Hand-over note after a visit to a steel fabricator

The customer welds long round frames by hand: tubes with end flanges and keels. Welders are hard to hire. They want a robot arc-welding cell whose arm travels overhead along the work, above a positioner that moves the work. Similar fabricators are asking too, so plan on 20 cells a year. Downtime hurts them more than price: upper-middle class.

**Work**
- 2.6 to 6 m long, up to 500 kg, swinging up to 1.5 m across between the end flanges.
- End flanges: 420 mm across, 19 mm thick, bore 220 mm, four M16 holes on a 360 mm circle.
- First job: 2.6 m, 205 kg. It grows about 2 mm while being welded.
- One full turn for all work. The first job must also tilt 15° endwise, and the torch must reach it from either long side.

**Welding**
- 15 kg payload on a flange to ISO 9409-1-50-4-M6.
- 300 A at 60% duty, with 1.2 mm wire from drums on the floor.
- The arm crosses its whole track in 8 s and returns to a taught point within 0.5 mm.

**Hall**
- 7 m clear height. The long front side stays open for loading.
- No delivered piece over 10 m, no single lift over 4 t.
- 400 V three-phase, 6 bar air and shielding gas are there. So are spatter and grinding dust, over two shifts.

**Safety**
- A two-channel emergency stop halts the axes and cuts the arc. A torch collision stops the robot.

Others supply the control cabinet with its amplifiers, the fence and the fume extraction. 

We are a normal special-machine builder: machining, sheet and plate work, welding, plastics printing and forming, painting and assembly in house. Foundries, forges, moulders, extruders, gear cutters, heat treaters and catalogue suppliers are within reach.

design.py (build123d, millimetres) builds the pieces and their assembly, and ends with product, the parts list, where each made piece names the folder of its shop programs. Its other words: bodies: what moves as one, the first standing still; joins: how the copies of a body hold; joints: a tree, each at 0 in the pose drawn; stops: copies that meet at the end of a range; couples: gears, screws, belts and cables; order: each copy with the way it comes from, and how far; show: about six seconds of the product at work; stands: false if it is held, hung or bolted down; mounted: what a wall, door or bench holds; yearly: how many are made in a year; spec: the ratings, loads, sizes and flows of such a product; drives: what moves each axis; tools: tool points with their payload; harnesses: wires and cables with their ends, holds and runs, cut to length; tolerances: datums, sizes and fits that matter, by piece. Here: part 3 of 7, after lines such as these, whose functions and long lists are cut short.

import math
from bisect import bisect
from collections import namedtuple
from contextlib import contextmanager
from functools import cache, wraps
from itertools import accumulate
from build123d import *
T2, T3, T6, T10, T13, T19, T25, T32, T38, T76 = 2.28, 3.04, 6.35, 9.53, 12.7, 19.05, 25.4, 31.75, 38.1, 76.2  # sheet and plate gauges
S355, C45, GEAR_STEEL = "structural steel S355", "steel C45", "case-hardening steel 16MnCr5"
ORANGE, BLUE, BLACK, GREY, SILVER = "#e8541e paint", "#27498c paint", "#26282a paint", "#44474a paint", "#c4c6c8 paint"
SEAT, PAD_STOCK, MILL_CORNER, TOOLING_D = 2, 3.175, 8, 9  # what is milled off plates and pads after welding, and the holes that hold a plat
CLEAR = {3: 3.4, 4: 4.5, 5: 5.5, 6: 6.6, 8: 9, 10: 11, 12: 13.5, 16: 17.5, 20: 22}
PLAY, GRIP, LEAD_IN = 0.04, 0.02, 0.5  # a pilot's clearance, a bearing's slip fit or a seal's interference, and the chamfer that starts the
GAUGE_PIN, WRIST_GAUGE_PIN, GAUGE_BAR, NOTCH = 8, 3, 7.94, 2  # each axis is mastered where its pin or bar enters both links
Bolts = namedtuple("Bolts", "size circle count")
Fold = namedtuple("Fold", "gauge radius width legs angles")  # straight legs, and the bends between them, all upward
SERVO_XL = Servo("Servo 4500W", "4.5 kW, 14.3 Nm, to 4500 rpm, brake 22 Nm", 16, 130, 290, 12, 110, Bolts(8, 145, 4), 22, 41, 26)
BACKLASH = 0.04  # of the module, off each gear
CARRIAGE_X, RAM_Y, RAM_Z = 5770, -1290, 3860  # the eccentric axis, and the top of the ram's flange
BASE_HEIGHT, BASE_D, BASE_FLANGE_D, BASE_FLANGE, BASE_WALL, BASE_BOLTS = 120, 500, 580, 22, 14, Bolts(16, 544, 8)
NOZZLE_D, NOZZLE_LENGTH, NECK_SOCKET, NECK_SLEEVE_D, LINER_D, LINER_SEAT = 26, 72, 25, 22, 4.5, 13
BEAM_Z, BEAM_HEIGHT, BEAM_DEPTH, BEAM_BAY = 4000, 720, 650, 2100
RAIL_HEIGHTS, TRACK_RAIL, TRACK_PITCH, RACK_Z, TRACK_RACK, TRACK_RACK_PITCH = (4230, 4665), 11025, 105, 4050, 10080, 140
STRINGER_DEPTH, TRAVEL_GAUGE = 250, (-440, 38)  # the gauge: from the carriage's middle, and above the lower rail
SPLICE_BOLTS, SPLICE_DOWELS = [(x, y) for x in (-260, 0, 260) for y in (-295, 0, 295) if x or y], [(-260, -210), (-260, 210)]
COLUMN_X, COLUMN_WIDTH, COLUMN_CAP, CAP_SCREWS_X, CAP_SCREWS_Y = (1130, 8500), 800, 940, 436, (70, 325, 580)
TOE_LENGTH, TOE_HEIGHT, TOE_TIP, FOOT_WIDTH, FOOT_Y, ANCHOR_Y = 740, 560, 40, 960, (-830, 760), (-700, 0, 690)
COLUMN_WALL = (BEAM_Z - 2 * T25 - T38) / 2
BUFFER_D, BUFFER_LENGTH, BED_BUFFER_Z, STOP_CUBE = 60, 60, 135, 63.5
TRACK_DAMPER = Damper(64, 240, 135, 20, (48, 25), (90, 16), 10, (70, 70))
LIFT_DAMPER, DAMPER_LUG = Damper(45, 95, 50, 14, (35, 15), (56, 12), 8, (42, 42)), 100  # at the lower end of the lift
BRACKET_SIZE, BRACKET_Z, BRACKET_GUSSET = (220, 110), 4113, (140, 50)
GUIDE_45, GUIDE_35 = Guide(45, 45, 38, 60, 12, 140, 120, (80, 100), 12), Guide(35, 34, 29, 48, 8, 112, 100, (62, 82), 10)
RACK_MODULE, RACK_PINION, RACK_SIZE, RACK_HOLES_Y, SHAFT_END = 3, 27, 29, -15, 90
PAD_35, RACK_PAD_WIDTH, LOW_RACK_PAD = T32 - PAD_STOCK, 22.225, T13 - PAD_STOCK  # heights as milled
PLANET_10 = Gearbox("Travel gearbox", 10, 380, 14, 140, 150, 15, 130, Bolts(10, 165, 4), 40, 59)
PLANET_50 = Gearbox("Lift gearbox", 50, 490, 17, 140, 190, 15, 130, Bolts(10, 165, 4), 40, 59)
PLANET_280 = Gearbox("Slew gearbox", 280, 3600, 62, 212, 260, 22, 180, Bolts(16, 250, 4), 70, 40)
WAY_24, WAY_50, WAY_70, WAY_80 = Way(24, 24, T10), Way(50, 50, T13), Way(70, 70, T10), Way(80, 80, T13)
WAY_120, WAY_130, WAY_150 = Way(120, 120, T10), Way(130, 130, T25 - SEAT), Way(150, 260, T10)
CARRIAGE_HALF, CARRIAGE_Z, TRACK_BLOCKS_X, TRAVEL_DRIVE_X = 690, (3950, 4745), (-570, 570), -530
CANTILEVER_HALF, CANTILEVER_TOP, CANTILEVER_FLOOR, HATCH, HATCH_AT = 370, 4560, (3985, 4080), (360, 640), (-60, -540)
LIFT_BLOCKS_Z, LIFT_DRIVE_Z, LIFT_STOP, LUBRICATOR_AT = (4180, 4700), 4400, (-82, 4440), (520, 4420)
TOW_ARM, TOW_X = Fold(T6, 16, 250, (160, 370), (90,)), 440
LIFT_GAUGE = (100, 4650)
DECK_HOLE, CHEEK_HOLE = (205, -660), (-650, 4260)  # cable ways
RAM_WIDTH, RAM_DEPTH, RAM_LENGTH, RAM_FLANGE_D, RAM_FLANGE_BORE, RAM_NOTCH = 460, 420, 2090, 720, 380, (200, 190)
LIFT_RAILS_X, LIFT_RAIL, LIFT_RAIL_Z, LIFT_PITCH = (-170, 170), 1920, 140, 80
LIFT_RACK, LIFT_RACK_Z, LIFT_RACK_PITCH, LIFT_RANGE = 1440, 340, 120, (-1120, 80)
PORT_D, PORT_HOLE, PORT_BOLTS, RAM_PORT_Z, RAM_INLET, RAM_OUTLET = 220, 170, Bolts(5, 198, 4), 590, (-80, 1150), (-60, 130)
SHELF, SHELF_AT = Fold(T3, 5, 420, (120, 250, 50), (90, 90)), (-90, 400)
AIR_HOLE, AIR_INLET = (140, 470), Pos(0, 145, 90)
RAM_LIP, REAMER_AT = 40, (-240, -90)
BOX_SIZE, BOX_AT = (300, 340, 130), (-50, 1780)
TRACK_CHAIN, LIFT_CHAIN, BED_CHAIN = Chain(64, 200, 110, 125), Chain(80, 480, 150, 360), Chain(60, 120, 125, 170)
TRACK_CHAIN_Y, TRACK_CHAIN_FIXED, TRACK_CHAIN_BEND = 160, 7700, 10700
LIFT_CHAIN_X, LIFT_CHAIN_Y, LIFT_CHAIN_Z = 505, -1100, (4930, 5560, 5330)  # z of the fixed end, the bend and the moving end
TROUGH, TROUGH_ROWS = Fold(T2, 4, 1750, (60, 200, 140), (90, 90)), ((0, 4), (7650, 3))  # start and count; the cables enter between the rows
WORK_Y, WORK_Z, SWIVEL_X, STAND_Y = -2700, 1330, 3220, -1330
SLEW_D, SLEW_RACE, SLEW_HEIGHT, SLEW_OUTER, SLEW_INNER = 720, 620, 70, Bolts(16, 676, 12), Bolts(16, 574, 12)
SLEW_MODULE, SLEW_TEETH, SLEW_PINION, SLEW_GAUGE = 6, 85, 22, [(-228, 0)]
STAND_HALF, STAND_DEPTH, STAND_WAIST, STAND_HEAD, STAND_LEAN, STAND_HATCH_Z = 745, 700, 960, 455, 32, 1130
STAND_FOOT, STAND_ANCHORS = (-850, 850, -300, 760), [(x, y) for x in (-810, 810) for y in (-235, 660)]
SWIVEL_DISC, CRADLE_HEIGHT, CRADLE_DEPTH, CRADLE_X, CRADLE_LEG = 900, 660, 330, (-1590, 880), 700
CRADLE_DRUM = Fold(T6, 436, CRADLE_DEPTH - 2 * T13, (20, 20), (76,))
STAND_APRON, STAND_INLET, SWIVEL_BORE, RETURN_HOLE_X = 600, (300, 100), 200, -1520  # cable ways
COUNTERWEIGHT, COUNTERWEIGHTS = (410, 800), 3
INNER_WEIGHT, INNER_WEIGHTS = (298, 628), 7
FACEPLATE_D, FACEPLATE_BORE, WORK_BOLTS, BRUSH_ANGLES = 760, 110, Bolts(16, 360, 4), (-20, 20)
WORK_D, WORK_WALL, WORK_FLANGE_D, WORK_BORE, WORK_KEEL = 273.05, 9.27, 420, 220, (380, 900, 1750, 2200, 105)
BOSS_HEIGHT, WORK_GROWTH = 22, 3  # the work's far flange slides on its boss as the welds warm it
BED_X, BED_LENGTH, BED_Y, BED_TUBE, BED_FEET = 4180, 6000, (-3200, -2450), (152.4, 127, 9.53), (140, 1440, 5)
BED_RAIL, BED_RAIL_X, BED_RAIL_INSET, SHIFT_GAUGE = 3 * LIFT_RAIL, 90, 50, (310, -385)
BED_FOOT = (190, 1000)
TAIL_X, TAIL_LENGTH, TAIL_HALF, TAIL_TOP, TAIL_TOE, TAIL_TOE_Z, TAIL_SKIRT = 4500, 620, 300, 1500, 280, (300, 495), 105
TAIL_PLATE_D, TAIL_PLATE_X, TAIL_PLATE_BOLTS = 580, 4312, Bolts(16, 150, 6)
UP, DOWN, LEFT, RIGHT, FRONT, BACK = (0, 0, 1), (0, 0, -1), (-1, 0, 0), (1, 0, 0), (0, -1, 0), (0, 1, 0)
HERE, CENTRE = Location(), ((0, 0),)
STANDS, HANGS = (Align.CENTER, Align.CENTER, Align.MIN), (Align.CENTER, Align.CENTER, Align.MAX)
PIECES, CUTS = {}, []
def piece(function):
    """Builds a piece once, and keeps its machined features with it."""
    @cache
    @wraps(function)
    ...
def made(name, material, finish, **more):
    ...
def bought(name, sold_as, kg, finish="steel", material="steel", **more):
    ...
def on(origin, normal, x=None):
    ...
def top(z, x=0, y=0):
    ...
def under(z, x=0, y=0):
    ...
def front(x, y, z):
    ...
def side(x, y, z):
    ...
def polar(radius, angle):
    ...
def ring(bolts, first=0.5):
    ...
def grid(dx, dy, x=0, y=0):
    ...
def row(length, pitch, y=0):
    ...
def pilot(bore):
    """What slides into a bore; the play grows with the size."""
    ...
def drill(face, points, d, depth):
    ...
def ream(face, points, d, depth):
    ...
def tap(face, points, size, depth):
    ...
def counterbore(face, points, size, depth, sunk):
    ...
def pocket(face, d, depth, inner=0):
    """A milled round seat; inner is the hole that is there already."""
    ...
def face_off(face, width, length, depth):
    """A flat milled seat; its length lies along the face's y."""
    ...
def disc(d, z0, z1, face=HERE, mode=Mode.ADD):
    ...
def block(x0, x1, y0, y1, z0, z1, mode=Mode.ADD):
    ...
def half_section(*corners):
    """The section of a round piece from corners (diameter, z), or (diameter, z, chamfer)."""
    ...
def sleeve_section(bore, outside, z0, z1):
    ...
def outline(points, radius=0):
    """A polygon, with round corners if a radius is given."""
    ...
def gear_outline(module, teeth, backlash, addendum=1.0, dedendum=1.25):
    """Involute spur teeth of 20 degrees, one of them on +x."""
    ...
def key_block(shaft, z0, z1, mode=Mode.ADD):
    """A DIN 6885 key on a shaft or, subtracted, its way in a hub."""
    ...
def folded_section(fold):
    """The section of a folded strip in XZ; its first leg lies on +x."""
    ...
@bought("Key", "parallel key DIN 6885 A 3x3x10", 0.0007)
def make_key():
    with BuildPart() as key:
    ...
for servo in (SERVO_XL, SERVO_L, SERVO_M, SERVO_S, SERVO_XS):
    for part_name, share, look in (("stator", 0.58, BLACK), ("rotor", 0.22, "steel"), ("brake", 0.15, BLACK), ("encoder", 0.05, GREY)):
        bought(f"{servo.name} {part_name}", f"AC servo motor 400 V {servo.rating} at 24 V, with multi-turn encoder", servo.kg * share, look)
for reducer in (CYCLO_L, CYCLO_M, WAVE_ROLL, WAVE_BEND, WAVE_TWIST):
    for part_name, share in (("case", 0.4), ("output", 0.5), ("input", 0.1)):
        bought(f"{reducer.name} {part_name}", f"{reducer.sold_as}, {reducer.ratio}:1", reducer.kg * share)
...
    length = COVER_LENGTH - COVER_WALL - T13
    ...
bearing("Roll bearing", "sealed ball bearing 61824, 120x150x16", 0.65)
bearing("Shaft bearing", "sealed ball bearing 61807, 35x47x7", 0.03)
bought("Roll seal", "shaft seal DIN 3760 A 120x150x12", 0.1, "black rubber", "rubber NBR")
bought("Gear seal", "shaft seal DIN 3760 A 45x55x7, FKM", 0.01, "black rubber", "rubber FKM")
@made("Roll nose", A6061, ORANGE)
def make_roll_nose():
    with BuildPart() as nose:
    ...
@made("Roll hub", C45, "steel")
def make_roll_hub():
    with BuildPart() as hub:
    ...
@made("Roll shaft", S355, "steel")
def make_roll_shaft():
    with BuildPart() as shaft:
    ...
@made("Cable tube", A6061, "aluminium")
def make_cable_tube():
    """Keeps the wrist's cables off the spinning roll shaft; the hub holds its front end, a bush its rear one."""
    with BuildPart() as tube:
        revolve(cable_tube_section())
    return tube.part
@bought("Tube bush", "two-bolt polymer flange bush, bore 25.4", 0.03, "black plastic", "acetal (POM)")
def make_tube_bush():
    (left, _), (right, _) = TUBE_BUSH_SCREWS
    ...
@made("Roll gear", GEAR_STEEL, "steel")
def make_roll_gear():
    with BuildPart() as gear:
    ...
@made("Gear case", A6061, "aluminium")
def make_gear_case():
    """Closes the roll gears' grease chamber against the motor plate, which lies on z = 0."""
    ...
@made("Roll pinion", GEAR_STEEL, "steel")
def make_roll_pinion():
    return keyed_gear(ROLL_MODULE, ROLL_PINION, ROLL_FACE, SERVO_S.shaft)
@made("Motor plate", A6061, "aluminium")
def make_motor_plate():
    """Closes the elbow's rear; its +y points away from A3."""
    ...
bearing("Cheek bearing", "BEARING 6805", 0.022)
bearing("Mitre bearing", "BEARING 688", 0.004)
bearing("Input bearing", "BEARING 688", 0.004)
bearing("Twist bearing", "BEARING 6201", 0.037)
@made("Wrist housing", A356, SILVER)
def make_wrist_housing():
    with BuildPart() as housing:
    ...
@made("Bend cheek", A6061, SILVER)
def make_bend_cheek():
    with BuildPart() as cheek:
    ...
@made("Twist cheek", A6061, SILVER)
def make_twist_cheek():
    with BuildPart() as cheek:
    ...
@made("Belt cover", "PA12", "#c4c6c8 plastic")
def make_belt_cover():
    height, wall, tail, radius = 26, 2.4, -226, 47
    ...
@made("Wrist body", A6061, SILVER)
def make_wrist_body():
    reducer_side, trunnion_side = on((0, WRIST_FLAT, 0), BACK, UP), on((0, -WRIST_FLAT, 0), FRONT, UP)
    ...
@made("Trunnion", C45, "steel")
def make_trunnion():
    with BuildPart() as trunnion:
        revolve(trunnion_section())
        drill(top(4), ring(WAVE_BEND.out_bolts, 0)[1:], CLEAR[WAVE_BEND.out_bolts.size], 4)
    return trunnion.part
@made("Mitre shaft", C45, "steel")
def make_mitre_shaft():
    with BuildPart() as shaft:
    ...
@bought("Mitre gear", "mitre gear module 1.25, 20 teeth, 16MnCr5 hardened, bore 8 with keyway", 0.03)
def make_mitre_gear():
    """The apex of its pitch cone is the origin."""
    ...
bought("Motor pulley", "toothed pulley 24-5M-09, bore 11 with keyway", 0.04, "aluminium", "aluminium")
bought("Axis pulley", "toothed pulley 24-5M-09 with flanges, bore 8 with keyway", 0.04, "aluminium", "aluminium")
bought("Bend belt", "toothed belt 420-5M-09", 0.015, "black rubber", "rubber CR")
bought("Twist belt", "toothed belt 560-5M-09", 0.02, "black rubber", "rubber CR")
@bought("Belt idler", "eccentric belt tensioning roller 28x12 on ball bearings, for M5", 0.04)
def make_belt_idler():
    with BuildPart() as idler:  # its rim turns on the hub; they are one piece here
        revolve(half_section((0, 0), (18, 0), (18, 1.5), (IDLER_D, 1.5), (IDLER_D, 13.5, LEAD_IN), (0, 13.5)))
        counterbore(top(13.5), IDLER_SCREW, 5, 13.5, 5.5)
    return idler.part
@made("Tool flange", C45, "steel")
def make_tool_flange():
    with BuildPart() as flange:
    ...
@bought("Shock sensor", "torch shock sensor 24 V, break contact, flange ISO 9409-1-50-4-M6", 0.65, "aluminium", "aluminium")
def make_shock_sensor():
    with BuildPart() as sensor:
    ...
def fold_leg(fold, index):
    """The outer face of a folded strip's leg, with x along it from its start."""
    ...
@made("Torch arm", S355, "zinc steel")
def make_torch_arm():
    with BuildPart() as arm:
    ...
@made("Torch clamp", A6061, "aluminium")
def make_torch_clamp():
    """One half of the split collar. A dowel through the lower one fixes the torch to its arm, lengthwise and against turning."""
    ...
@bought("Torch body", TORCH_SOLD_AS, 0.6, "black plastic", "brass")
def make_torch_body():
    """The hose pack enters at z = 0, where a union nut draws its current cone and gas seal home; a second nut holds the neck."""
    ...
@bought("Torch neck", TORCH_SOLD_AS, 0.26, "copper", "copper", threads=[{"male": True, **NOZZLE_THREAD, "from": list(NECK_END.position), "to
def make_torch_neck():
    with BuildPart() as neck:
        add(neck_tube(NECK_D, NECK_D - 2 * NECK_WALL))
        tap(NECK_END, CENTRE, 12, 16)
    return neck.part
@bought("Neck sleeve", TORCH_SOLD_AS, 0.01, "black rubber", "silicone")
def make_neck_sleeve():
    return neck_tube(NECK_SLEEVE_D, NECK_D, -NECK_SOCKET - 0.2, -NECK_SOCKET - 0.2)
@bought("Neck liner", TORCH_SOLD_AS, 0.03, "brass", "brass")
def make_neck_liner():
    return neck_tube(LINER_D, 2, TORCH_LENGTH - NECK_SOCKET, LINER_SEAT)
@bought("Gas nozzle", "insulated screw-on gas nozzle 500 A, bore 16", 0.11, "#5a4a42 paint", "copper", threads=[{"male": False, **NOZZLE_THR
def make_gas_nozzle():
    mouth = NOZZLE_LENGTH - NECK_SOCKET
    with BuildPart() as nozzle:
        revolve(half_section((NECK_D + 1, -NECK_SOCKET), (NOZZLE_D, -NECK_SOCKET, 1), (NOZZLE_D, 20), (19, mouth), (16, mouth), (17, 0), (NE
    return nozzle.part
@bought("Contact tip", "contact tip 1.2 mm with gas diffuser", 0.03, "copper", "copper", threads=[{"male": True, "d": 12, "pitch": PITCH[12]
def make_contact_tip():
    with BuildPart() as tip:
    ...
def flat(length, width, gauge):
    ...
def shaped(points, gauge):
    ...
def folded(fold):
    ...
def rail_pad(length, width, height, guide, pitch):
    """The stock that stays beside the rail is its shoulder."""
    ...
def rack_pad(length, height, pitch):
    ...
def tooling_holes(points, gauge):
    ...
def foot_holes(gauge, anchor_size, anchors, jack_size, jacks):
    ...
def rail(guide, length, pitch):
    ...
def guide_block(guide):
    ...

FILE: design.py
def rack(length, pitch, tooth_at):
    """Along x, its pitch line on y = 0; one tooth stands at tooth_at."""
    m, step, lean = RACK_MODULE, math.pi * RACK_MODULE, math.tan(math.radians(20))
    first = tooth_at % step + step
    teeth = [(first + k * step + hand * (step / 4 - y * lean), y) for k in range(int((length - first) / step)) for hand, y in ((-1, -1.25 * m), (-1, m), (1, m), (1, -1.25 * m))]
    with BuildPart() as bar:
        extrude(outline([(0, m - RACK_SIZE), (0, -1.25 * m), *teeth, (length, -1.25 * m), (length, m - RACK_SIZE)]), RACK_SIZE, clean=False)
        counterbore(top(RACK_SIZE), row(length, pitch, RACK_HOLES_Y), 8, RACK_SIZE, 8)
    return bar.part


MOTOR_CLOCK = Rot(0, 0, 45)  # leaves the gearbox's screws open to a straight driver
for gearbox in (PLANET_10, PLANET_50, PLANET_280):
    for part_name, kg, look in (("case", gearbox.kg - 3, GREY), ("output", 2.2, "steel"), ("input", 0.8, "steel")):
        bought(f"{gearbox.name} {part_name}", f"planetary gearbox size {gearbox.frame}, {gearbox.ratio}:1, {gearbox.torque} Nm", kg, look)


@piece
def make_gearbox_case(gearbox):
    half, back, nose, bore = gearbox.frame / 2, -gearbox.length, gearbox.shoulder - 2, gearbox.shaft + 10.1
    with BuildPart() as case:
        block(-half, half, -half, half, -gearbox.flange, 0)
        with Locations(top(back) * MOTOR_CLOCK):
            Box(SERVO_XL.frame, SERVO_XL.frame, 18, align=STANDS)
        revolve(half_section((0, back), (gearbox.frame - 12, back), (gearbox.frame - 12, 0), (pilot(gearbox.pilot), 0), (pilot(gearbox.pilot), 12, 1), (bore + 24, 12), (bore + 24, nose, 2), (0, nose)))
        revolve(half_section((0, back), (SERVO_XL.pilot, back), (SERVO_XL.pilot, back + 4), (bore, back + 4), (bore, nose), (0, nose)), mode=Mode.SUBTRACT)
        drill(HERE, ring(gearbox.bolts), CLEAR[gearbox.bolts.size], gearbox.flange)
        tap(under(back) * MOTOR_CLOCK, ring(SERVO_XL.bolts), SERVO_XL.bolts.size, 18)
    return case.part


@piece
def make_gearbox_output(gearbox):
    d, start = gearbox.shaft, 70 - gearbox.length
    with BuildPart() as shaft:
        revolve(half_section((0, start), (d + 10, start), (d + 10, gearbox.shoulder), (d, gearbox.shoulder), (d, SHAFT_END, 1), (0, SHAFT_END)))
        key_block(d, gearbox.shoulder + 1, SHAFT_END - 2)
    return shaft.part


@piece
def make_gearbox_input(gearbox):
    start = 5 - gearbox.length
    with BuildPart() as sleeve:
        disc(gearbox.shaft + 10, start, start + 64.9)
        disc(SERVO_XL.shaft, start, start + SERVO_XL.shaft_length, mode=Mode.SUBTRACT)
        key_block(SERVO_XL.shaft, start, start + SERVO_XL.shaft_length, Mode.SUBTRACT)
    return sleeve.part


def shaft_sizes(gearbox):
    return SHAFT_END - gearbox.shoulder, gearbox.shaft


@made("Rack pinion", GEAR_STEEL, "steel")
def make_rack_pinion():
    return keyed_gear(RACK_MODULE, RACK_PINION, *shaft_sizes(PLANET_10))


@piece
def make_edge_trim(way):
    """A rubber channel, worked round the edge of a cable way."""
    with BuildPart() as trim:
        for out, z0, z1, mode in ((0, 0, way.gauge, Mode.ADD), (6, -2, 0, Mode.ADD), (6, way.gauge, way.gauge + 2, Mode.ADD), (-2, -2, way.gauge + 2, Mode.SUBTRACT)):
            with BuildSketch(Plane.XY.offset(z0)):
                SlotOverall(way.length + 2 * out, way.d + 2 * out, rotation=90)
            extrude(amount=z1 - z0, mode=mode)
    return trim.part


for cable_way in (WAY_24, WAY_50, WAY_70, WAY_80, WAY_120, WAY_130, WAY_150):
    bought(f"Edge trim {cable_way.d}", f"EPDM edge protector for {cable_way.gauge:.0f} mm plate, cut to length", cable_way.length / 2000, "black rubber", "rubber EPDM")


@bought("Buffer", "cellular polyurethane buffer 60x60 with stud M10", 0.2, "black rubber", "TPU", threads=[{"male": True, "d": 10, "pitch": 1.5, "from": [0, 0, 0], "to": [0, 0, -20]}])
def make_buffer():
    with BuildPart() as buffer:
        revolve(half_section((0, -20), (10, -20), (10, 0), (BUFFER_D, 0), (BUFFER_D, BUFFER_LENGTH, 8), (0, BUFFER_LENGTH)))
    return buffer.part


def shock_absorber(damper):
    """Its flange is seated on z = 0."""
    (size, thick), (button_d, button) = damper.flange, damper.button
    tip = thick + damper.rod
    with BuildPart() as absorber:  # its rod is drawn out, in one piece with the body
        Box(size, size, thick, align=STANDS)
        revolve(half_section((0, thick - damper.body), (damper.d, thick - damper.body, 2), (damper.d, thick), (damper.rod_d, thick), (damper.rod_d, tip - button), (button_d, tip - button),
                             (button_d, tip, 2), (0, tip)))
        drill(top(thick), grid(*damper.screws), CLEAR[damper.screw], thick)
    return absorber.part


@bought("Shock absorber", "hydraulic shock absorber size 64, stroke 100, 3.4 kJ, with square flange", 5.5, "blackened steel")
def make_shock_absorber():
    """Carriage and drive bring 2.6 kJ at full speed."""
    return shock_absorber(TRACK_DAMPER)


@bought("Lift shock absorber", "hydraulic shock absorber size 45, stroke 25, 870 J, with square flange", 1.3, "blackened steel")
def make_lift_shock_absorber():
    """The ram lands on it with its weight behind it."""
    return shock_absorber(LIFT_DAMPER)


SADDLE_BACK = SEAT - T25 - GUIDE_45.total
DAMPER_AT = Pos(T32 / 2 - SADDLE_BACK, 0)  # on the middle of the saddle's edge


@made("Buffer bracket", S355, BLACK)
def make_buffer_bracket():
    with BuildPart() as bracket:
        with BuildSketch() as sketch:
            Rectangle(*BRACKET_SIZE, align=(Align.MIN, Align.CENTER))
            fillet(sketch.vertices().group_by(Axis.X)[-1], 35)
        extrude(amount=T38)
        disc(TRACK_DAMPER.d + 4, 0, T38, DAMPER_AT, Mode.SUBTRACT)
        tap(DAMPER_AT * top(T38), grid(*TRACK_DAMPER.screws), TRACK_DAMPER.screw, T38)
    return bracket.part


@made("Bracket gusset", S355, BLACK)
def make_bracket_gusset():
    length, height = BRACKET_GUSSET
    return shaped([(0, 0), (length, 0), (length, 12), (20, height), (0, height)], T25)


@made("Stop block", S355, ORANGE)
def make_stop_block():
    with BuildPart() as stop:
        block(0, STOP_CUBE, -STOP_CUBE / 2, STOP_CUBE / 2, 0, STOP_CUBE / 2)
        tap(top(STOP_CUBE / 2, STOP_CUBE / 2), CENTRE, 10, STOP_CUBE / 2)
    return stop.part


@made("Absorber lug", S355, ORANGE)
def make_absorber_lug():
    """Welded to the ram's back along its sides; the shock absorber's flange is seated on z = 0."""
    seat = top(0, STOP_CUBE / 2)
    with BuildPart() as lug:
        block(0, STOP_CUBE, -STOP_CUBE / 2, STOP_CUBE / 2, -DAMPER_LUG, 0)
        drill(seat, CENTRE, LIFT_DAMPER.d + 1, DAMPER_LUG)
        tap(seat, grid(*LIFT_DAMPER.screws), LIFT_DAMPER.screw, 16)
    return lug.part


def anchor(size, grip):
    """What stands above the concrete."""
    with BuildPart() as stud:
        disc(size, -grip, 1.5 * size)
        disc(2.6 * size, 0, 5)
        with BuildSketch(Plane.XY.offset(5)):
            RegularPolygon(0.75 * size, 6, major_radius=False)
        extrude(amount=0.85 * size)
    return stud.part


@bought("Column anchor", "bonded anchor M24 with washer and nut", 0.45, "zinc steel")
def make_column_anchor():
    return anchor(24, T38)


@bought("Bed anchor", "bonded anchor M16 with washer and nut", 0.12, "zinc steel")
def make_bed_anchor():
    return anchor(16, T19)


# ======== Columns and beam
INNER_DEPTH, INNER_HEIGHT = BEAM_DEPTH - 2 * T13, BEAM_HEIGHT - 2 * T13
COLUMN_ANCHORS = [(way * (COLUMN_WIDTH + FOOT_WIDTH) / 4, y) for way in (-1, 1) for y in ANCHOR_Y]
COLUMN_JACKS = [(x, y - math.copysign(100, y)) for x, y in COLUMN_ANCHORS if y]
COLUMN_SCREWS = [(way * CAP_SCREWS_X, y) for way in (-1, 1) for y in CAP_SCREWS_Y]


@made("Column foot", S355, BLUE)
def make_column_foot():
    with BuildPart() as foot:
        block(-FOOT_WIDTH / 2, FOOT_WIDTH / 2, *FOOT_Y, 0, T38)
        foot_holes(T38, 24, COLUMN_ANCHORS, 20, COLUMN_JACKS)
    return foot.part


@made("Column face", S355, BLUE)
def make_column_face():
    return flat(COLUMN_WIDTH, COLUMN_WALL, T13)


@made("Column side", S355, BLUE)
def make_column_side():
    return flat(INNER_DEPTH, COLUMN_WALL, T13)


def window_plate(width, height, rim):
    with BuildSketch() as sketch:
        Rectangle(width, height)
        chamfer(sketch.vertices(), 20)  # clears the box's corner seams
        RectangleRounded(width - 2 * rim, height - 2 * rim, 70, mode=Mode.SUBTRACT)
    return sketch.sketch


@made("Column diaphragm", S355, BLUE)
def make_column_diaphragm():
    with BuildPart() as diaphragm:
        extrude(window_plate(COLUMN_WIDTH - 2 * T13, INNER_DEPTH, 90), T10)
    return diaphragm.part


@made("Column cap", S355, BLUE)
def make_column_cap():
    with BuildPart() as cap:
        with BuildSketch(), Locations((0, BEAM_DEPTH / 2)):
            Rectangle(COLUMN_CAP, BEAM_DEPTH)
            RectangleRounded(COLUMN_WIDTH - 220, BEAM_DEPTH - 220, 70, mode=Mode.SUBTRACT)
        extrude(amount=T25)
        drill(top(T25), COLUMN_SCREWS, CLEAR[20], T25)
    return cap.part


@made("Toe cheek", S355, BLUE)
def make_toe_cheek():
    return shaped([(0, 0), (0, TOE_HEIGHT), (-TOE_LENGTH, TOE_TIP), (-TOE_LENGTH, 0)], T13)


@made("Toe plate", S355, BLUE)
def make_toe_plate():
    return flat(COLUMN_WIDTH, round(math.hypot(TOE_LENGTH, TOE_HEIGHT - TOE_TIP)) - 1, T10)


@made("Beam web", S355, BLUE)
def make_beam_web():
    return flat(BEAM_BAY, BEAM_HEIGHT, T13)


@made("Beam flange", S355, BLUE)
def make_beam_flange():
    return flat(BEAM_BAY, INNER_DEPTH, T13)


@made("Beam diaphragm", S355, BLUE)
def make_beam_diaphragm():
    with BuildPart() as diaphragm:
        extrude(window_plate(INNER_DEPTH, INNER_HEIGHT, 90), T10)
    return diaphragm.part


@made("Beam stringer", S355, BLUE)
def make_beam_stringer():
    """Backs the lower rail from diaphragm to diaphragm; the roof backs the upper one."""
    return flat(BEAM_BAY / 2 - T10, STRINGER_DEPTH, T10)


END_STRINGER = BEAM_BAY / 4 - T10 / 2 - T25


@made("End stringer", S355, BLUE)
def make_end_stringer():
    return flat(END_STRINGER, STRINGER_DEPTH, T10)


@made("Beam end plate", S355, BLUE)
def make_beam_end_plate():
    with BuildPart() as plate:
        Box(INNER_DEPTH, INNER_HEIGHT, T10, align=STANDS)
        drill(top(T10), [(0, 30 - INNER_HEIGHT / 2)], 14, T10)  # vent
    return plate.part


@made("Splice plate", S355, BLUE)
def make_splice_plate():
    with BuildPart() as plate:
        extrude(window_plate(INNER_DEPTH, INNER_HEIGHT, 100), T25)
        drill(top(T25), SPLICE_BOLTS, CLEAR[20], T25)
        ream(top(T25), SPLICE_DOWELS, 20, T25)
    return plate.part


@made("Tapped splice plate", S355, BLUE)
def make_tapped_splice_plate():
    with BuildPart() as plate:
        extrude(window_plate(INNER_DEPTH, INNER_HEIGHT, 100), T25)
        tap(top(T25), SPLICE_BOLTS, 20, T25)
        ream(top(T25), SPLICE_DOWELS, 20, T25)
    return plate.part


END_COVER_SCREWS = [(x, y) for x, y in SPLICE_BOLTS if x and y]


@made("Beam end cover", S355, BLUE)
def make_beam_end_cover():
    """A fitter reaches the splice's screws through this end."""
    with BuildPart() as cover:
        Box(INNER_DEPTH, INNER_HEIGHT, T6, align=STANDS)
        drill(top(T6), END_COVER_SCREWS, CLEAR[20], T6)
    return cover.part


@made("Beam seat", S355, BLUE)
def make_beam_seat():
    with BuildPart() as bar:
        block(0, BEAM_DEPTH, -T76 / 2, T76 / 2, 0, T25)
        tap(top(T25), [(y, 0) for y in CAP_SCREWS_Y], 20, T25)
    return bar.part


@made("Track pad", S355, "steel")
def make_track_pad():
    return rail_pad(BEAM_BAY, 4 * T25, T25, GUIDE_45, TRACK_PITCH)


@made("Rack pad", S355, BLUE)
def make_rack_pad():
    return rack_pad(BEAM_BAY, T25, TRACK_RACK_PITCH)


@bought("Track rail", "linear roller guide size 45, butt-jointed rail with two flange blocks", 114)
def make_track_rail():
    return rail(GUIDE_45, TRACK_RAIL, TRACK_PITCH)


@bought("Track block", PIECES["Track rail"]["bought"], 2.8)
def make_track_block():
    return guide_block(GUIDE_45)


@bought("Track rack", "hardened and ground rack module 3, 29x29, in butted lengths", 59)
def make_track_rack():
    return rack(TRACK_RACK, TRACK_RACK_PITCH, CARRIAGE_X + TRAVEL_DRIVE_X)


TROUGH_FLOOR = fold_leg(TROUGH, 1) * Pos(TROUGH.legs[1] / 2, 0)


@made("Chain trough", S355, SILVER)
def make_chain_trough():
    return folded(TROUGH)  # the rear wall stands as high as both runs


TROUGH_END = TROUGH_ROWS[0][0] + TROUGH_ROWS[0][1] * TROUGH.width


@made("Glide skid", S355, SILVER)
def make_glide_skid():
    """Leads the chain's upper run off the lower one, over the cables and down into the trough."""
    gap, high, floor = TROUGH_ROWS[1][0] - TROUGH_END, T2 + T10 + TROUGH.legs[0], T2 + 1
    feet = [(1, floor), (1, 0), (40, 0), (40, 56), (gap - 160, 56), (gap - 160, 0), (gap - 10, 0)]
    return shaped([(-400, floor + 3), (-400, floor), *feet, (gap - 10, high), (0, high)], T10)


CHAIN_SCREWS = [(0, -38), (0, 38)]


@made("Screw pad", S355, BLACK)
def make_screw_pad():
    with BuildPart() as seat:
        Box(60, 104, T10, align=STANDS)
        tap(top(T10), CHAIN_SCREWS, 6, T10)
    return seat.part


# ======== Carriage
SADDLE_FRONT = SADDLE_BACK - T32
HEAD_FRONT = RAM_Y + RAM_DEPTH / 2 + PAD_35 + GUIDE_35.total - SEAT
HEAD_BACK = HEAD_FRONT + T25
PINION_RADIUS = RACK_MODULE * RACK_PINION / 2
TRACK_BLOCKS, LIFT_BLOCKS = [(x, z) for x in TRACK_BLOCKS_X for z in RAIL_HEIGHTS], [(x, z) for x in LIFT_RAILS_X for z in LIFT_BLOCKS_Z]
LIFT_BLOCK_SCREWS = [spot for at in LIFT_BLOCKS for spot in grid(*GUIDE_35.holes[::-1], *at)]
HATCH_SCREWS = grid(HATCH[0] + 26, HATCH[1] - 100)

def gearbox_seat(face, gearbox, gauge):
    """The bore takes the gearbox's pilot, and with it the force of the teeth; it is cut in one set-up with the seats that fix the mesh."""
    pocket(face, gearbox.pilot, gauge, gearbox.pilot - 10)
    tap(face, ring(gearbox.bolts), gearbox.bolts.size, gauge)


def block_holes(face, guide, gauge):
    """For a guide block's screws, and for the grease that enters through its top."""
    drill(face, grid(*guide.holes), CLEAR[guide.block_screw], gauge)
    tap(face, CENTRE, 6, gauge)


def hatch_seat(face, gauge):
    extrude(face * outline([grid(*HATCH)[k] for k in (0, 1, 3, 2)], 50), -gauge, mode=Mode.SUBTRACT)
    tap(face, HATCH_SCREWS, 6, gauge)


def port_seat(face, gauge):
    disc(PORT_HOLE, -gauge, 0, face, Mode.SUBTRACT)
    tap(face, ring(PORT_BOLTS), PORT_BOLTS.size, gauge)


@made("Saddle plate", S355, ORANGE)
def make_saddle_plate():
    with BuildPart() as plate:
        block(-CARRIAGE_HALF, CARRIAGE_HALF, *CARRIAGE_Z, 0, T32)
        tooling_holes(grid(2 * CANTILEVER_HALF - 100, 300, 0, 4300), T32)
        for x, z in TRACK_BLOCKS:
            face_off(under(0, x, z), GUIDE_45.block_length + 8, GUIDE_45.block_width + 8, SEAT)
            block_holes(under(SEAT, x, z), GUIDE_45, T32 - SEAT)
        gearbox_seat(under(0, TRAVEL_DRIVE_X, RACK_Z + PINION_RADIUS), PLANET_10, T32)
        ream(under(0, TRAVEL_GAUGE[0], RAIL_HEIGHTS[0] + TRAVEL_GAUGE[1]), CENTRE, GAUGE_PIN, T32)
        tap(top(T32, *LUBRICATOR_AT), [(-65, 0), (65, 0)], 6, 16)
    return plate.part


@made("Head plate", S355, ORANGE)
def make_head_plate():
    wide, narrow, low, high = CANTILEVER_HALF + 25, 240, CANTILEVER_FLOOR[1] - 80, LIFT_BLOCKS_Z[1] + 90
    half = [(wide, low), (wide, CANTILEVER_TOP), (narrow, CANTILEVER_TOP + 40), (narrow, high)]
    with BuildPart() as plate:
        extrude(outline(half + [(-x, z) for x, z in half[::-1]]), T25)
        tooling_holes(grid(400, 240, 0, LIFT_DRIVE_Z), T25)
        for x, z in LIFT_BLOCKS:
            face_off(top(T25, x, z), GUIDE_35.block_width + 8, GUIDE_35.block_length + 8, SEAT)
            block_holes(top(T25 - SEAT, x, z) * Rot(0, 0, 90), GUIDE_35, T25 - SEAT)
        gearbox_seat(top(T25, 0, LIFT_DRIVE_Z), PLANET_50, T25)
        ream(top(T25), [LIFT_GAUGE], GAUGE_PIN, T25)
    return plate.part


@made("Cantilever cheek", S355, ORANGE)
def make_cantilever_cheek():
    with BuildPart() as cheek:
        extrude(outline([(SADDLE_FRONT, CANTILEVER_FLOOR[0]), (SADDLE_FRONT, CARRIAGE_Z[1] - 15), (-600, CANTILEVER_TOP), (HEAD_BACK, CANTILEVER_TOP), (HEAD_BACK, CANTILEVER_FLOOR[1])]), T13)
        disc(WAY_50.d, 0, T13, top(0, *CHEEK_HOLE), Mode.SUBTRACT)
    return cheek.part


@made("Cantilever floor", S355, ORANGE)
def make_cantilever_floor():
    return flat(2 * CANTILEVER_HALF, round(math.hypot(SADDLE_FRONT - HEAD_BACK, CANTILEVER_FLOOR[1] - CANTILEVER_FLOOR[0])) - 2, T13)


@made("Cantilever deck", S355, ORANGE)
def make_cantilever_deck():
    with BuildPart() as deck:
        block(-CANTILEVER_HALF, CANTILEVER_HALF, HEAD_BACK, SADDLE_FRONT, 0, T13)
        hatch_seat(top(T13, *HATCH_AT), T13)
        disc(WAY_80.d, 0, T13, top(0, *DECK_HOLE), Mode.SUBTRACT)
    return deck.part


@made("Saddle rib", S355, ORANGE)
def make_saddle_rib():
    return shaped([(0, 0), (240, 0), (240, -20), (20, -620), (0, -620)], T13)


@made("Hatch cover", S355, ORANGE)
def make_hatch_cover():
    with BuildPart() as cover:
        with BuildSketch():
            RectangleRounded(HATCH[0] + 52, HATCH[1] + 40, 30)
        extrude(amount=T3)
        drill(top(T3), HATCH_SCREWS, CLEAR[6], T3)
    return cover.part


PIECES["Blue hatch cover"] = {**PIECES["Hatch cover"], "finish": BLUE}


@made("Port cover", S355, GREY)
def make_port_cover():
    with BuildPart() as cover:
        disc(PORT_D, 0, T3)
        drill(top(T3), ring(PORT_BOLTS), CLEAR[PORT_BOLTS.size], T3)
    return cover.part


WIDE_CHAIN_SCREWS = [(x, 0) for x in (-195, 195)]


@made("Chain bracket", S355, ORANGE)
def make_chain_bracket():
    left, right, high = LIFT_CHAIN_X - 255, LIFT_CHAIN_X + 270, LIFT_CHAIN_Z[0] + 60
    with BuildPart() as bracket:
        extrude(outline([(left, CANTILEVER_TOP), (left + 220, CANTILEVER_TOP), (right, high - 170), (right, high), (left, high)]), T10)
        tap(top(T10, LIFT_CHAIN_X, LIFT_CHAIN_Z[0]), WIDE_CHAIN_SCREWS, 6, T10)
    return bracket.part


TOW_SEAT = fold_leg(TOW_ARM, 1) * Pos(TRACK_CHAIN_Y - SADDLE_FRONT - TOW_ARM.radius - T6, 0) * Rot(0, 0, 90)


@made("Tow arm", S355, ORANGE)
def make_tow_arm():
    with BuildPart() as arm:
        extrude(folded_section(TOW_ARM), TOW_ARM.width / 2, both=True)
        tap(TOW_SEAT, CHAIN_SCREWS, 6, T6)
    return arm.part


@bought("Grease nipple", "grease nipple DIN 71412 A M6", 0.003, "zinc steel", threads=[{"male": True, "d": 6, "pitch": 1, "from": [0, 0, 0], "to": [0, 0, -5.5]}])
def make_grease_nipple():
    with BuildPart() as nipple:
        revolve(half_section((0, -5.5), (6, -5.5), (6, 0), (4.5, 3), (4.5, 6), (6.5, 7.5), (4, 10), (0, 10)))
        with BuildSketch():
            RegularPolygon(4.5, 6, major_radius=False)
        extrude(amount=3)
    return nipple.part


@bought("Lubricator", "spring-driven central grease dispenser 400 cm3 with four outlets", 1.5, SILVER, "aluminium")
def make_lubricator():
    """Feeds the track's blocks. Those of lift and bed have nipples, and the racks are greased by hand."""
    with BuildPart() as unit:
        block(-80, 80, -50, 50, 0, 8)
        block(-50, 50, -60, 20, 0, 100)
        disc(86, 20, 110, on((0, 0, 52), BACK))
        drill(top(8), [(-65, 0), (65, 0)], CLEAR[6], 8)
    return unit.part


# ======== Ram
RAM_INNER = RAM_DEPTH - 2 * T10
SHELF_SCREWS, CLEANER_SCREWS, BOX_SCREWS = [(40, y) for y in (-90, 170)], grid(130, 300), grid(220, 280)
LIFT_RACK_AT = on((PINION_RADIUS, RAM_DEPTH / 2 + LOW_RACK_PAD, LIFT_RACK_Z + LIFT_RACK), BACK, DOWN)
SHELF_FACE = on((SHELF_AT[0], -RAM_DEPTH / 2, SHELF_AT[1]), FRONT, DOWN)
SHELF_SEAT = fold_leg(SHELF, 1) * under(-T3, 135)


@made("Ram flange", S355, ORANGE)
def make_ram_flange():
    with BuildPart() as flange:
        with BuildSketch():
            Circle(RAM_FLANGE_D / 2)
            Circle(RAM_FLANGE_BORE / 2, mode=Mode.SUBTRACT)
        extrude(amount=T25)
        tooling_holes(ring(Bolts(8, RAM_FLANGE_D - 50, 4), 0), T25)
        pocket(under(0), BASE_FLANGE_D + 4, SEAT, RAM_FLANGE_BORE)
        tap(under(SEAT), ring(BASE_BOLTS), BASE_BOLTS.size, T25 - SEAT)
        ream(under(SEAT), [(x, -y) for x, y in BASE_DOWELS], 12, T25 - SEAT)
    return flange.part


@made("Ram front", S355, ORANGE)
def make_ram_front():
    with BuildPart() as plate:
        with BuildSketch():
            Rectangle(RAM_WIDTH, RAM_LENGTH, align=(Align.CENTER, Align.MIN))
            with Locations((0, RAM_LENGTH)):
                RectangleRounded(RAM_NOTCH[0], 2 * RAM_NOTCH[1], 20, mode=Mode.SUBTRACT)
        extrude(amount=T10)
        port_seat(top(T10, 0, RAM_PORT_Z), T10)
        disc(WAY_24.d, 0, T10, top(0, *AIR_HOLE), Mode.SUBTRACT)
        tap(top(T10, *SHELF_AT), [(y, -x) for x, y in SHELF_SCREWS], 6, T10)
    return plate.part


@made("Ram lip", S355, ORANGE)
def make_ram_lip():
    return flat(RAM_NOTCH[0], RAM_LIP, T10)


@made("Ram back", S355, ORANGE)
def make_ram_back():
    with BuildPart() as plate:
        block(-RAM_WIDTH / 2, RAM_WIDTH / 2, 0, RAM_LENGTH, 0, T10)
        ream(top(T10, 0, -RAM_Z), [LIFT_GAUGE], GAUGE_PIN, T10)
    return plate.part


@made("Ram right side", S355, ORANGE)
def make_ram_right_side():
    with BuildPart() as plate:
        with BuildSketch():
            Rectangle(RAM_INNER, RAM_LENGTH, align=(Align.CENTER, Align.MIN))
            with Locations(RAM_INLET):
                SlotOverall(WAY_150.length, WAY_150.d, rotation=90, mode=Mode.SUBTRACT)
            with Locations(RAM_OUTLET):
                SlotOverall(170, 130, rotation=90, mode=Mode.SUBTRACT)
        extrude(amount=T10)
    return plate.part


@made("Ram left side", S355, ORANGE)
def make_ram_left_side():
    with BuildPart() as plate:
        with BuildSketch():
            Rectangle(RAM_INNER, RAM_LENGTH, align=(Align.CENTER, Align.MIN))
            with Locations((BOX_AT[0], BOX_AT[1] - 90)):
                Circle(40, mode=Mode.SUBTRACT)
        extrude(amount=T10)
        tap(top(T10, *BOX_AT), BOX_SCREWS, 6, T10)
    return plate.part


@made("Lift pad", S355, "steel")
def make_lift_pad():
    return rail_pad(LIFT_RAIL, 2 * T25, PAD_35, GUIDE_35, LIFT_PITCH)


@made("Low rack pad", S355, "steel")
def make_low_rack_pad():
    return rack_pad(LIFT_RACK, LOW_RACK_PAD, LIFT_RACK_PITCH)


@made("Chain arm", S355, ORANGE)
def make_chain_arm():
    root, end = RAM_WIDTH / 2, LIFT_CHAIN_X + 250
    with BuildPart() as arm:
        extrude(outline([(root, -125), (LIFT_CHAIN_X, -125), (end, -40), (end, 50), (root, 50)]), T10)
        tap(top(T10, LIFT_CHAIN_X), WIDE_CHAIN_SCREWS, 6, T10)
    return arm.part


@bought("Lift rail", "linear roller guide size 35, rail 1920 with two flange blocks", 12)
def make_lift_rail():
    return rail(GUIDE_35, LIFT_RAIL, LIFT_PITCH)


@bought("Lift block", PIECES["Lift rail"]["bought"], 1.6)
def make_lift_block():
    return guide_block(GUIDE_35)


@bought("Lift rack", "hardened and ground rack module 3, 29x29x1440", 8.5)
def make_lift_rack():
    return rack(LIFT_RACK, LIFT_RACK_PITCH, RAM_Z + LIFT_RACK_Z + LIFT_RACK - LIFT_DRIVE_Z)


@made("Cleaner shelf", S355, BLUE)
def make_cleaner_shelf():
    with BuildPart() as shelf:
        extrude(folded_section(SHELF), SHELF.width / 2, both=True)
        drill(top(T3), SHELF_SCREWS, CLEAR[6], T3)
        drill(SHELF_SEAT, CLEANER_SCREWS, CLEAR[6], T3)
    return shelf.part


@bought("Torch cleaner", "pneumatic torch cleaner with reamer, wire cutter and spray bottle", 9, SILVER, "aluminium")
def make_torch_cleaner():
    """The reamer lies level under the shelf and points to the front, where the hanging arm reaches it."""
    y, z = REAMER_AT
    with BuildPart() as unit:
        block(-80, 80, -190, 170, 0, 14)
        block(-60, 60, -190, -110, 14, 130)
        disc(64, 130, 200, top(0, 0, -150))  # air motor
        block(-40, 40, y, -150, 14, 60)  # angle drive
        block(-40, 40, y - 26, y + 26, z - 40, 60)
        disc(48, 40, 110, side(0, y, z))  # nozzle vice
        disc(NOZZLE_D + 6, 60, 110, side(0, y, z), Mode.SUBTRACT)
        disc(14, 60, 75, side(0, y, z))  # reamer, drawn back
        block(-65, 65, -80, 165, 14, 70)  # valves
        disc(18, -20, 0, AIR_INLET)
        disc(140, 70, 190, top(0, 0, 5))  # bottle
        tap(under(0), CLEANER_SCREWS, 6, 12)
    return unit.part


# ======== Energy chains; x runs along them and y across their bend
def energy_chain(chain, path, feet, screws):
    """Side bands and cross bars along a path, with a foot plate at each end."""
    count = round(path.length / chain.pitch)
    pins = [path.position_at(k / count) for k in range(count + 1)]
    links = [Pos((a + b) / 2) * Rot(0, 0, math.degrees(math.atan2((b - a).Y, (b - a).X))) for a, b in zip(pins, pins[1:])]
    inner, high = chain.width / 2 - chain.height / 8, chain.height / 2 - 0.5
    plate = ((-0.5 * path.length / count, 0.7 * high), (-0.3 * chain.pitch, high), (0.3 * chain.pitch, high))
    edges = [[tuple((link * Pos(x, hand * y)).position)[:2] for link in links for x, y in plate] for hand in (1, -1)]
    band = outline(edges[0] + edges[1][::-1])
    with BuildSketch() as bars:
        with Locations(*links[1:-1]), Locations((0, 4 - high), (0, high - 4)):
            Rectangle(0.36 * chain.pitch, 6)
    with BuildPart() as carrier:
        extrude(bars.sketch, inner, both=True)
        extrude([top(z) * band for z in (inner, -chain.width / 2)], chain.height / 8)
        for foot in feet:
            with Locations(foot):
                Box(60, 2 * inner + 2, 4, align=STANDS)
            drill(foot * top(4), screws, CLEAR[6], 4)
    return carrier.part


def chain_run(chain, y, keep):
    with BuildPart() as run:
        add(chain)
        split(bisect_by=Plane((0, y + (0.2 if keep == Keep.TOP else 0), 0), z_dir=BACK), keep=keep)
    return run.part


for chain_name, sold_as, fixed_kg, moving_kg in (("Track", "gliding energy chain 64x200, R125", 7, 13), ("Lift", "energy chain 80x480, R360", 4, 6), ("Bed", "energy chain 60x120, R170", 1.3, 7)):
    bought(f"{chain_name} chain fixed run", sold_as, fixed_kg, "black plastic", "PA6")
    bought(f"{chain_name} chain moving run", sold_as, moving_kg, "black plastic", "PA6")


@piece
def make_fixed_run(chain):
    return chain_run(*chain(), Keep.BOTTOM)


@piece
def make_moving_run(chain):
    return chain_run(*chain(), Keep.TOP)


LIFT_CHAIN_INSIDE = LIFT_CHAIN.radius - LIFT_CHAIN.height / 2
TROUGH_Z = BEAM_Z + BEAM_HEIGHT + T2 + T10
TOW_RISE = CARRIAGE_Z[1] + TOW_ARM.legs[0] + TOW_ARM.radius + T6 - TROUGH_Z


@cache
def track_chain():
    """From its fixed end; the upper run sags onto the lower one."""
    bend, end, r, high = TRACK_CHAIN_BEND - TRACK_CHAIN_FIXED, CARRIAGE_X + TOW_X - TRACK_CHAIN_FIXED, TRACK_CHAIN.radius, TRACK_CHAIN.height / 2
    with BuildLine() as path:
        Line((-50, high), (bend, high))
        ThreePointArc((bend, high), (bend + r, high + r), (bend, high + 2 * r))
        gliding = Line((1100, 3 * high + 3), (0, 3 * high + 3))
        Spline((bend, high + 2 * r), gliding @ 0, tangents=((-1, 0), (-1, 0)))
        Spline(gliding @ 1, (end + 250, TOW_RISE + high), tangents=((-1, 0), (-1, 0)))
        Line((end + 250, TOW_RISE + high), (end - 50, TOW_RISE + high))
    return energy_chain(TRACK_CHAIN, path.wire(), [on((x, y, 0), BACK, RIGHT) for x, y in ((0, 0), (end, TOW_RISE))], CHAIN_SCREWS), 2 * high + 2


def hairpin(chain, fixed, moving):
    """Two straight runs from a bend about the origin."""
    r = chain.radius
    with BuildLine() as path:
        Line((fixed - 50, -r), (0, -r))
        ThreePointArc((0, -r), (r, 0), (0, r))
        Line((0, r), (moving - 50, r))
    return path.wire()


@cache
def lift_chain():
    fixed, _, moving = (z - LIFT_CHAIN_Z[1] for z in LIFT_CHAIN_Z)
    feet = [front(fixed, -LIFT_CHAIN_INSIDE, 0), on((moving, LIFT_CHAIN_INSIDE, 0), BACK, RIGHT)]
    return energy_chain(LIFT_CHAIN, hairpin(LIFT_CHAIN, fixed, moving), feet, [spot[::-1] for spot in WIDE_CHAIN_SCREWS]), 32 - LIFT_CHAIN_INSIDE


# ======== Positioner
SLEW_OFFSET = SLEW_MODULE * (SLEW_TEETH - SLEW_PINION) / 2
SLEW_DRIVE = Pos(SLEW_OFFSET, 0)
SLEW_SOLD_AS = f"sealed four-point slewing ring {SLEW_D}, {SLEW_TEETH} hardened internal teeth, module {SLEW_MODULE}"
SLEW_GAP = SLEW_HEIGHT - 2 * SEAT  # each race stands in a milled register
CRADLE_BACK = -SLEW_GAP - T25
CRADLE_FRONT, CRADLE_AXIS, LEG_INNER = CRADLE_BACK - CRADLE_DEPTH, WORK_Y - STAND_Y, CRADLE_LEG - T25 - T10
LEG_END, LEG_HATCH_Y = CRADLE_AXIS - CRADLE_HEIGHT / 2 - 40, CRADLE_AXIS + SLEW_OFFSET + 100
WORK_SEAT = T38 - SEAT
WORK_X = SWIVEL_X + CRADLE_X[0] + SLEW_GAP + WORK_SEAT
WORK_LENGTH = TAIL_PLATE_X + SEAT - WORK_GROWTH - WORK_X - 2 * T19


@bought("Slewing outer ring", SLEW_SOLD_AS, 44, BLACK)
def make_slewing_outer_ring():
    with BuildPart() as race:
        revolve(half_section((SLEW_RACE + 0.06, 0), (pilot(SLEW_D), 0, LEAD_IN), (pilot(SLEW_D), 60, 2), (SLEW_RACE + 0.06, 60), *raceway(SLEW_RACE + 0.06, SLEW_HEIGHT / 2)[::-1]))
        counterbore(top(60), ring(SLEW_OUTER), SLEW_OUTER.size, 60, 22)
    return race.part


@bought("Slewing inner ring", SLEW_SOLD_AS, 42)
def make_slewing_inner_ring():
    with BuildPart() as race:
        revolve(half_section((0, 10), (SLEW_RACE, 10), *raceway(SLEW_RACE, SLEW_HEIGHT / 2), (SLEW_RACE, 61), (pilot(SLEW_RACE), 62), (pilot(SLEW_RACE), SLEW_HEIGHT, LEAD_IN),
                             (0, SLEW_HEIGHT)))
        extrude(gear_outline(SLEW_MODULE, SLEW_TEETH, -BACKLASH * SLEW_MODULE, 1.25, 0.75), SLEW_HEIGHT, mode=Mode.SUBTRACT)
        tap(top(SLEW_HEIGHT), ring(SLEW_INNER), SLEW_INNER.size, 32)
    return race.part


@made("Slew pinion", GEAR_STEEL, "steel")
def make_slew_pinion():
    return keyed_gear(SLEW_MODULE, SLEW_PINION, *shaft_sizes(PLANET_280))


def slew_seat(face, opening=0):
    """The register for a ring's outer race, and the bore for its gearbox."""
    floor, gauge = face * top(-SEAT), T25 - SEAT
    pocket(face, SLEW_D, SEAT, opening)
    tap(floor, ring(SLEW_OUTER), SLEW_OUTER.size, gauge)
    gearbox_seat(floor * SLEW_DRIVE, PLANET_280, gauge)
    ream(floor, SLEW_GAUGE, GAUGE_PIN, gauge)


def race_seat(gauge, opening):
    """The register for a ring's inner race, in a plate's underside."""
    pocket(under(0), SLEW_RACE, SEAT, opening)
    drill(under(SEAT), ring(SLEW_INNER), CLEAR[SLEW_INNER.size], gauge - SEAT)
    ream(under(SEAT), SLEW_GAUGE, GAUGE_PIN, gauge - SEAT)


def work_seat():
    """A faceplate's milled front, with the bore for the centring boss."""
    pocket(top(T38), WORK_FLANGE_D + 10, SEAT, FACEPLATE_BORE - 10)
    pocket(top(WORK_SEAT), FACEPLATE_BORE, WORK_SEAT, FACEPLATE_BORE - 10)
    tap(top(WORK_SEAT), ring(WORK_BOLTS) + ring(WORK_BOLTS, 0), WORK_BOLTS.size, WORK_SEAT)


def stand_outline():
    """About the swivel axis."""
    floor, waist, (x, z) = STAND_APRON - WORK_Z, STAND_WAIST - WORK_Z, polar(STAND_HEAD, STAND_LEAN)
    with BuildSketch() as sketch:
        with BuildLine():
            Polyline((-x, z), (-STAND_HALF - 20, waist), (-STAND_HALF - 20, floor), (STAND_HALF + 20, floor), (STAND_HALF + 20, waist), (x, z))
            ThreePointArc((x, z), (0, STAND_HEAD), (-x, z))
        make_face()
    return sketch.sketch


STAND_JACKS = [(x, y - math.copysign(100, y)) for x, y in STAND_ANCHORS]
STAND_HOOD = Fold(T6, STAND_HEAD - 26, STAND_DEPTH, (702, 702), (180 - 2 * STAND_LEAN,))


@made("Stand foot", S355, BLACK)
def make_stand_foot():
    with BuildPart() as foot:
        block(*STAND_FOOT, 0, T38)
        block(-420, 420, 140, 600, 0, T38, Mode.SUBTRACT)
        foot_holes(T38, 24, STAND_ANCHORS, 20, STAND_JACKS)
    return foot.part


@made("Stand front", S355, BLUE)
def make_stand_front():
    with BuildPart() as plate:
        extrude(stand_outline(), T25)
        tooling_holes(ring(Bolts(8, SLEW_D + 70, 4)), T25)
        slew_seat(top(T25) * Rot(0, 0, -90), WAY_130.d)
        disc(WAY_130.d, 0, T25, mode=Mode.SUBTRACT)  # cable way
    return plate.part


@made("Stand back", S355, BLUE)
def make_stand_back():
    with BuildPart() as plate:
        extrude(stand_outline(), T10)
        hatch_seat(under(0, 0, STAND_HATCH_Z - WORK_Z), T10)
    return plate.part


@made("Stand side", S355, BLUE)
def make_stand_side():
    with BuildPart() as plate:
        block(0, STAND_DEPTH, 0, STAND_WAIST - T38, 0, T10)
        disc(WAY_120.d, 0, T10, top(0, *STAND_INLET), Mode.SUBTRACT)
    return plate.part


@made("Stand apron", S355, BLUE)
def make_stand_apron():
    return flat(2 * STAND_HALF + 40, STAND_APRON - T38, T13)


@made("Stand hood", S355, BLUE)
def make_stand_hood():
    return folded(STAND_HOOD)


@made("Swivel disc", S355, ORANGE)
def make_swivel_disc():
    with BuildPart() as plate:
        revolve(sleeve_section(SWIVEL_BORE, SWIVEL_DISC - 30, 0, T25))
        tooling_holes(ring(Bolts(8, SLEW_D + 70, 4)), T25)
        race_seat(T25, SWIVEL_BORE)
    return plate.part

@made("Cradle back", S355, ORANGE)
def make_cradle_back():
    with BuildPart() as plate:
        block(*CRADLE_X, -CRADLE_HEIGHT / 2, CRADLE_HEIGHT / 2, 0, T13)
        disc(SWIVEL_DISC, 0, T13)
        disc(SLEW_INNER.circle + 36, 0, T13, mode=Mode.SUBTRACT)
    return plate.part


@made("Cradle front", S355, ORANGE)
def make_cradle_front():
    with BuildPart() as plate:
        block(*CRADLE_X, -CRADLE_HEIGHT / 2, CRADLE_HEIGHT / 2, 0, T13)
        disc(SWIVEL_DISC, 0, T13)
        with Locations(*ring(SLEW_INNER)):
            Cylinder(16, T13, align=STANDS, mode=Mode.SUBTRACT)  # ways for the ring's screws
        disc(WAY_80.d, 0, T13, top(0, RETURN_HOLE_X), Mode.SUBTRACT)
    return plate.part


@made("Cradle flange", S355, ORANGE)
def make_cradle_flange():
    return flat(CRADLE_X[1] - CRADLE_X[0], CRADLE_DEPTH - 2 * T13, T13)


@made("Cradle drum", S355, ORANGE)
def make_cradle_drum():
    return folded(CRADLE_DRUM)


@made("Counterweight", S355, ORANGE)
def make_counterweight():
    return flat(*COUNTERWEIGHT, T76)


@made("Inner counterweight", S355, ORANGE)
def make_inner_counterweight():
    """With the outer ones, these balance seven tenths of the leg; the rest takes a third of the drive's rating."""
    return flat(*INNER_WEIGHT, T76)


@made("Leg face", S355, ORANGE)
def make_leg_face():
    with BuildPart() as plate:
        block(LEG_END, CRADLE_BACK, -CRADLE_HEIGHT / 2, CRADLE_HEIGHT / 2, 0, T25)
        disc(SLEW_D + 10, 0, T25, top(0, CRADLE_AXIS))
        tooling_holes(grid(1200, CRADLE_HEIGHT - 100, CRADLE_AXIS + 300), T25)
        slew_seat(top(T25, CRADLE_AXIS))
        disc(200, 0, T25, top(0, CRADLE_BACK - CRADLE_DEPTH / 2), Mode.SUBTRACT)  # cable way
        for angle in BRUSH_ANGLES:
            tap(top(T25, CRADLE_AXIS) * Rot(0, 0, angle), BRUSH_SCREWS, 8, T25)
    return plate.part


@made("Leg back", S355, ORANGE)
def make_leg_back():
    with BuildPart() as plate:
        block(LEG_END, CRADLE_BACK, -CRADLE_HEIGHT / 2, CRADLE_HEIGHT / 2, 0, T10)
        hatch_seat(under(0, LEG_HATCH_Y) * Rot(0, 0, 90), T10)
    return plate.part


@made("Leg flange", S355, ORANGE)
def make_leg_flange():
    return flat(LEG_INNER, CRADLE_BACK - LEG_END, T10)


@made("Leg end", S355, ORANGE)
def make_leg_end():
    return flat(LEG_INNER, CRADLE_HEIGHT - 2 * T10, T6)


@made("Head faceplate", S355, "#5b4640 paint")
def make_head_faceplate():
    """The rim is ground for the brushes; it and the work's seat stay bare, as they carry the arc's current."""
    with BuildPart() as plate:
        disc(FACEPLATE_D, 0, T38)
        tooling_holes(ring(Bolts(8, FACEPLATE_D - 70, 4)), T38)
        race_seat(T38, FACEPLATE_BORE - 10)
        work_seat()
        tap(top(WORK_SEAT), ring(TAIL_PLATE_BOLTS), TAIL_PLATE_BOLTS.size, WORK_SEAT - SEAT)
    return plate.part


BRUSH_SCREWS = [(FACEPLATE_D / 2 + 55, y) for y in (-38, 38)]
BRUSH_STUD_Z = SLEW_GAP + T38 - 40  # keeps stud and lead behind the work's flange


@bought("Return brush", "spring-loaded copper-graphite welding return brush 400 A in its insulated holder", 1.4, "brass", "brass")
def make_return_brush():
    rim = FACEPLATE_D / 2
    with BuildPart() as brush:
        block(rim + 25, rim + 85, -52, 52, 0, 10)
        block(rim + 25, rim + 85, -24, 24, 0, BRUSH_STUD_Z)
        block(rim + 25, rim + 50, -24, 24, 0, SLEW_GAP + T38)
        block(rim, rim + 25, -16, 16, SLEW_GAP + 6, SLEW_GAP + 31)
        disc(10, 0, 22, top(BRUSH_STUD_Z, rim + 72))  # stud for the return lead
        drill(top(10), BRUSH_SCREWS, CLEAR[8], 10)
    return brush.part


@bought("Workpiece", "the customer's tacked tube with two flanges and a keel", 205, "blackened steel", prop=True)
def make_workpiece():
    a, b, c, d, depth = WORK_KEEL
    with BuildPart() as work:
        revolve(sleeve_section(WORK_D - 2 * WORK_WALL, WORK_D, T19, T19 + WORK_LENGTH))
        for z in (T19, WORK_LENGTH + 2 * T19):
            revolve(sleeve_section(WORK_BORE, WORK_FLANGE_D, z - T19, z))
            drill(top(z), ring(WORK_BOLTS), CLEAR[WORK_BOLTS.size], T19)
        extrude(on((0, -WORK_D / 2, 0), LEFT, UP) * outline([(a, 3), (a, -10), (b, -depth), (c, -depth), (d, -10), (d, 3)]), T19 / 2, both=True)
    return work.part


# ======== Bed
BED_TOP = T19 + BED_TUBE[1]
BED_MIDDLE, BED_GAP = sum(BED_Y) / 2, BED_Y[1] - BED_Y[0] - 2 * BED_TUBE[0]
BED_RAILS_Y = BED_Y[0] + BED_RAIL_INSET, BED_Y[1] - BED_RAIL_INSET
BED_RACK_Y = BED_Y[1] - BED_TUBE[0] + 20
BED_ANCHORS, BED_JACKS = grid(110, BED_FOOT[1] - 100), [(0, way * (BED_FOOT[1] / 2 - 90)) for way in (-1, 1)]
SLIDE_Z = BED_TOP + PAD_35 + GUIDE_35.total - SEAT
SLIDE_TOP = SLIDE_Z + T25
BED_TIE = (101.6, 76.2, 6.35)
BED_TRAY_Z = T19 + BED_TIE[1] + T3


def box_tube(width, height, wall):
    with BuildSketch(Plane.YZ) as sketch:
        RectangleRounded(width, height, 1.5 * wall)
        RectangleRounded(width - 2 * wall, height - 2 * wall, 0.5 * wall, mode=Mode.SUBTRACT)
    return sketch.sketch


@made("Bed front beam", S355, BLACK)
def make_bed_front_beam():
    with BuildPart() as beam:
        extrude(box_tube(*BED_TUBE), BED_LENGTH)
        ream(top(BED_TUBE[1] / 2, TAIL_X - BED_X, WORK_Y - BED_Y[0] - BED_TUBE[0] / 2), [SHIFT_GAUGE], GAUGE_PIN, BED_TUBE[2])
    return beam.part


@made("Bed rear beam", S355, BLACK)
def make_bed_rear_beam():
    with BuildPart() as beam:
        extrude(box_tube(*BED_TUBE), BED_LENGTH)
    return beam.part


@made("Bed end plate", S355, BLACK)
def make_bed_end_plate():
    return flat(BED_Y[1] - BED_Y[0], BED_TUBE[1] + PAD_35, T6)


@made("Bed tie", S355, BLACK)
def make_bed_tie():
    with BuildPart() as tie:
        extrude(box_tube(*BED_TIE), BED_GAP)
    return tie.part


@made("Bed foot", S355, GREY)
def make_bed_foot():
    with BuildPart() as foot:
        Box(*BED_FOOT, T19, align=STANDS)
        foot_holes(T19, 16, BED_ANCHORS, 16, BED_JACKS)
    return foot.part


@made("Bed deck", S355, GREY)
def make_bed_deck():
    return flat(BED_FEET[1], BED_GAP - 4, T3)


@made("Bed stop", S355, BLACK)
def make_bed_stop():
    """Welded flat to the front beam's inner wall."""
    with BuildPart() as stop:
        extrude(outline([(0, 0), (0, BED_BUFFER_Z + 35), (-50, BED_BUFFER_Z + 35), (-140, 50), (-140, 0)]), T76)
        tap(side(0, BED_BUFFER_Z, T76 / 2), CENTRE, 10, 24)
    return stop.part


@made("Bed pad", S355, BLACK)
def make_bed_pad():
    return rail_pad(LIFT_RAIL, 2 * T25, PAD_35, GUIDE_35, LIFT_PITCH)


@bought("Bed rail", "linear roller guide size 35, rail 5760 with two flange blocks", 36)
def make_bed_rail():
    return rail(GUIDE_35, BED_RAIL, LIFT_PITCH)


@bought("Bed block", PIECES["Bed rail"]["bought"], 1.6)
def make_bed_block():
    return guide_block(GUIDE_35)
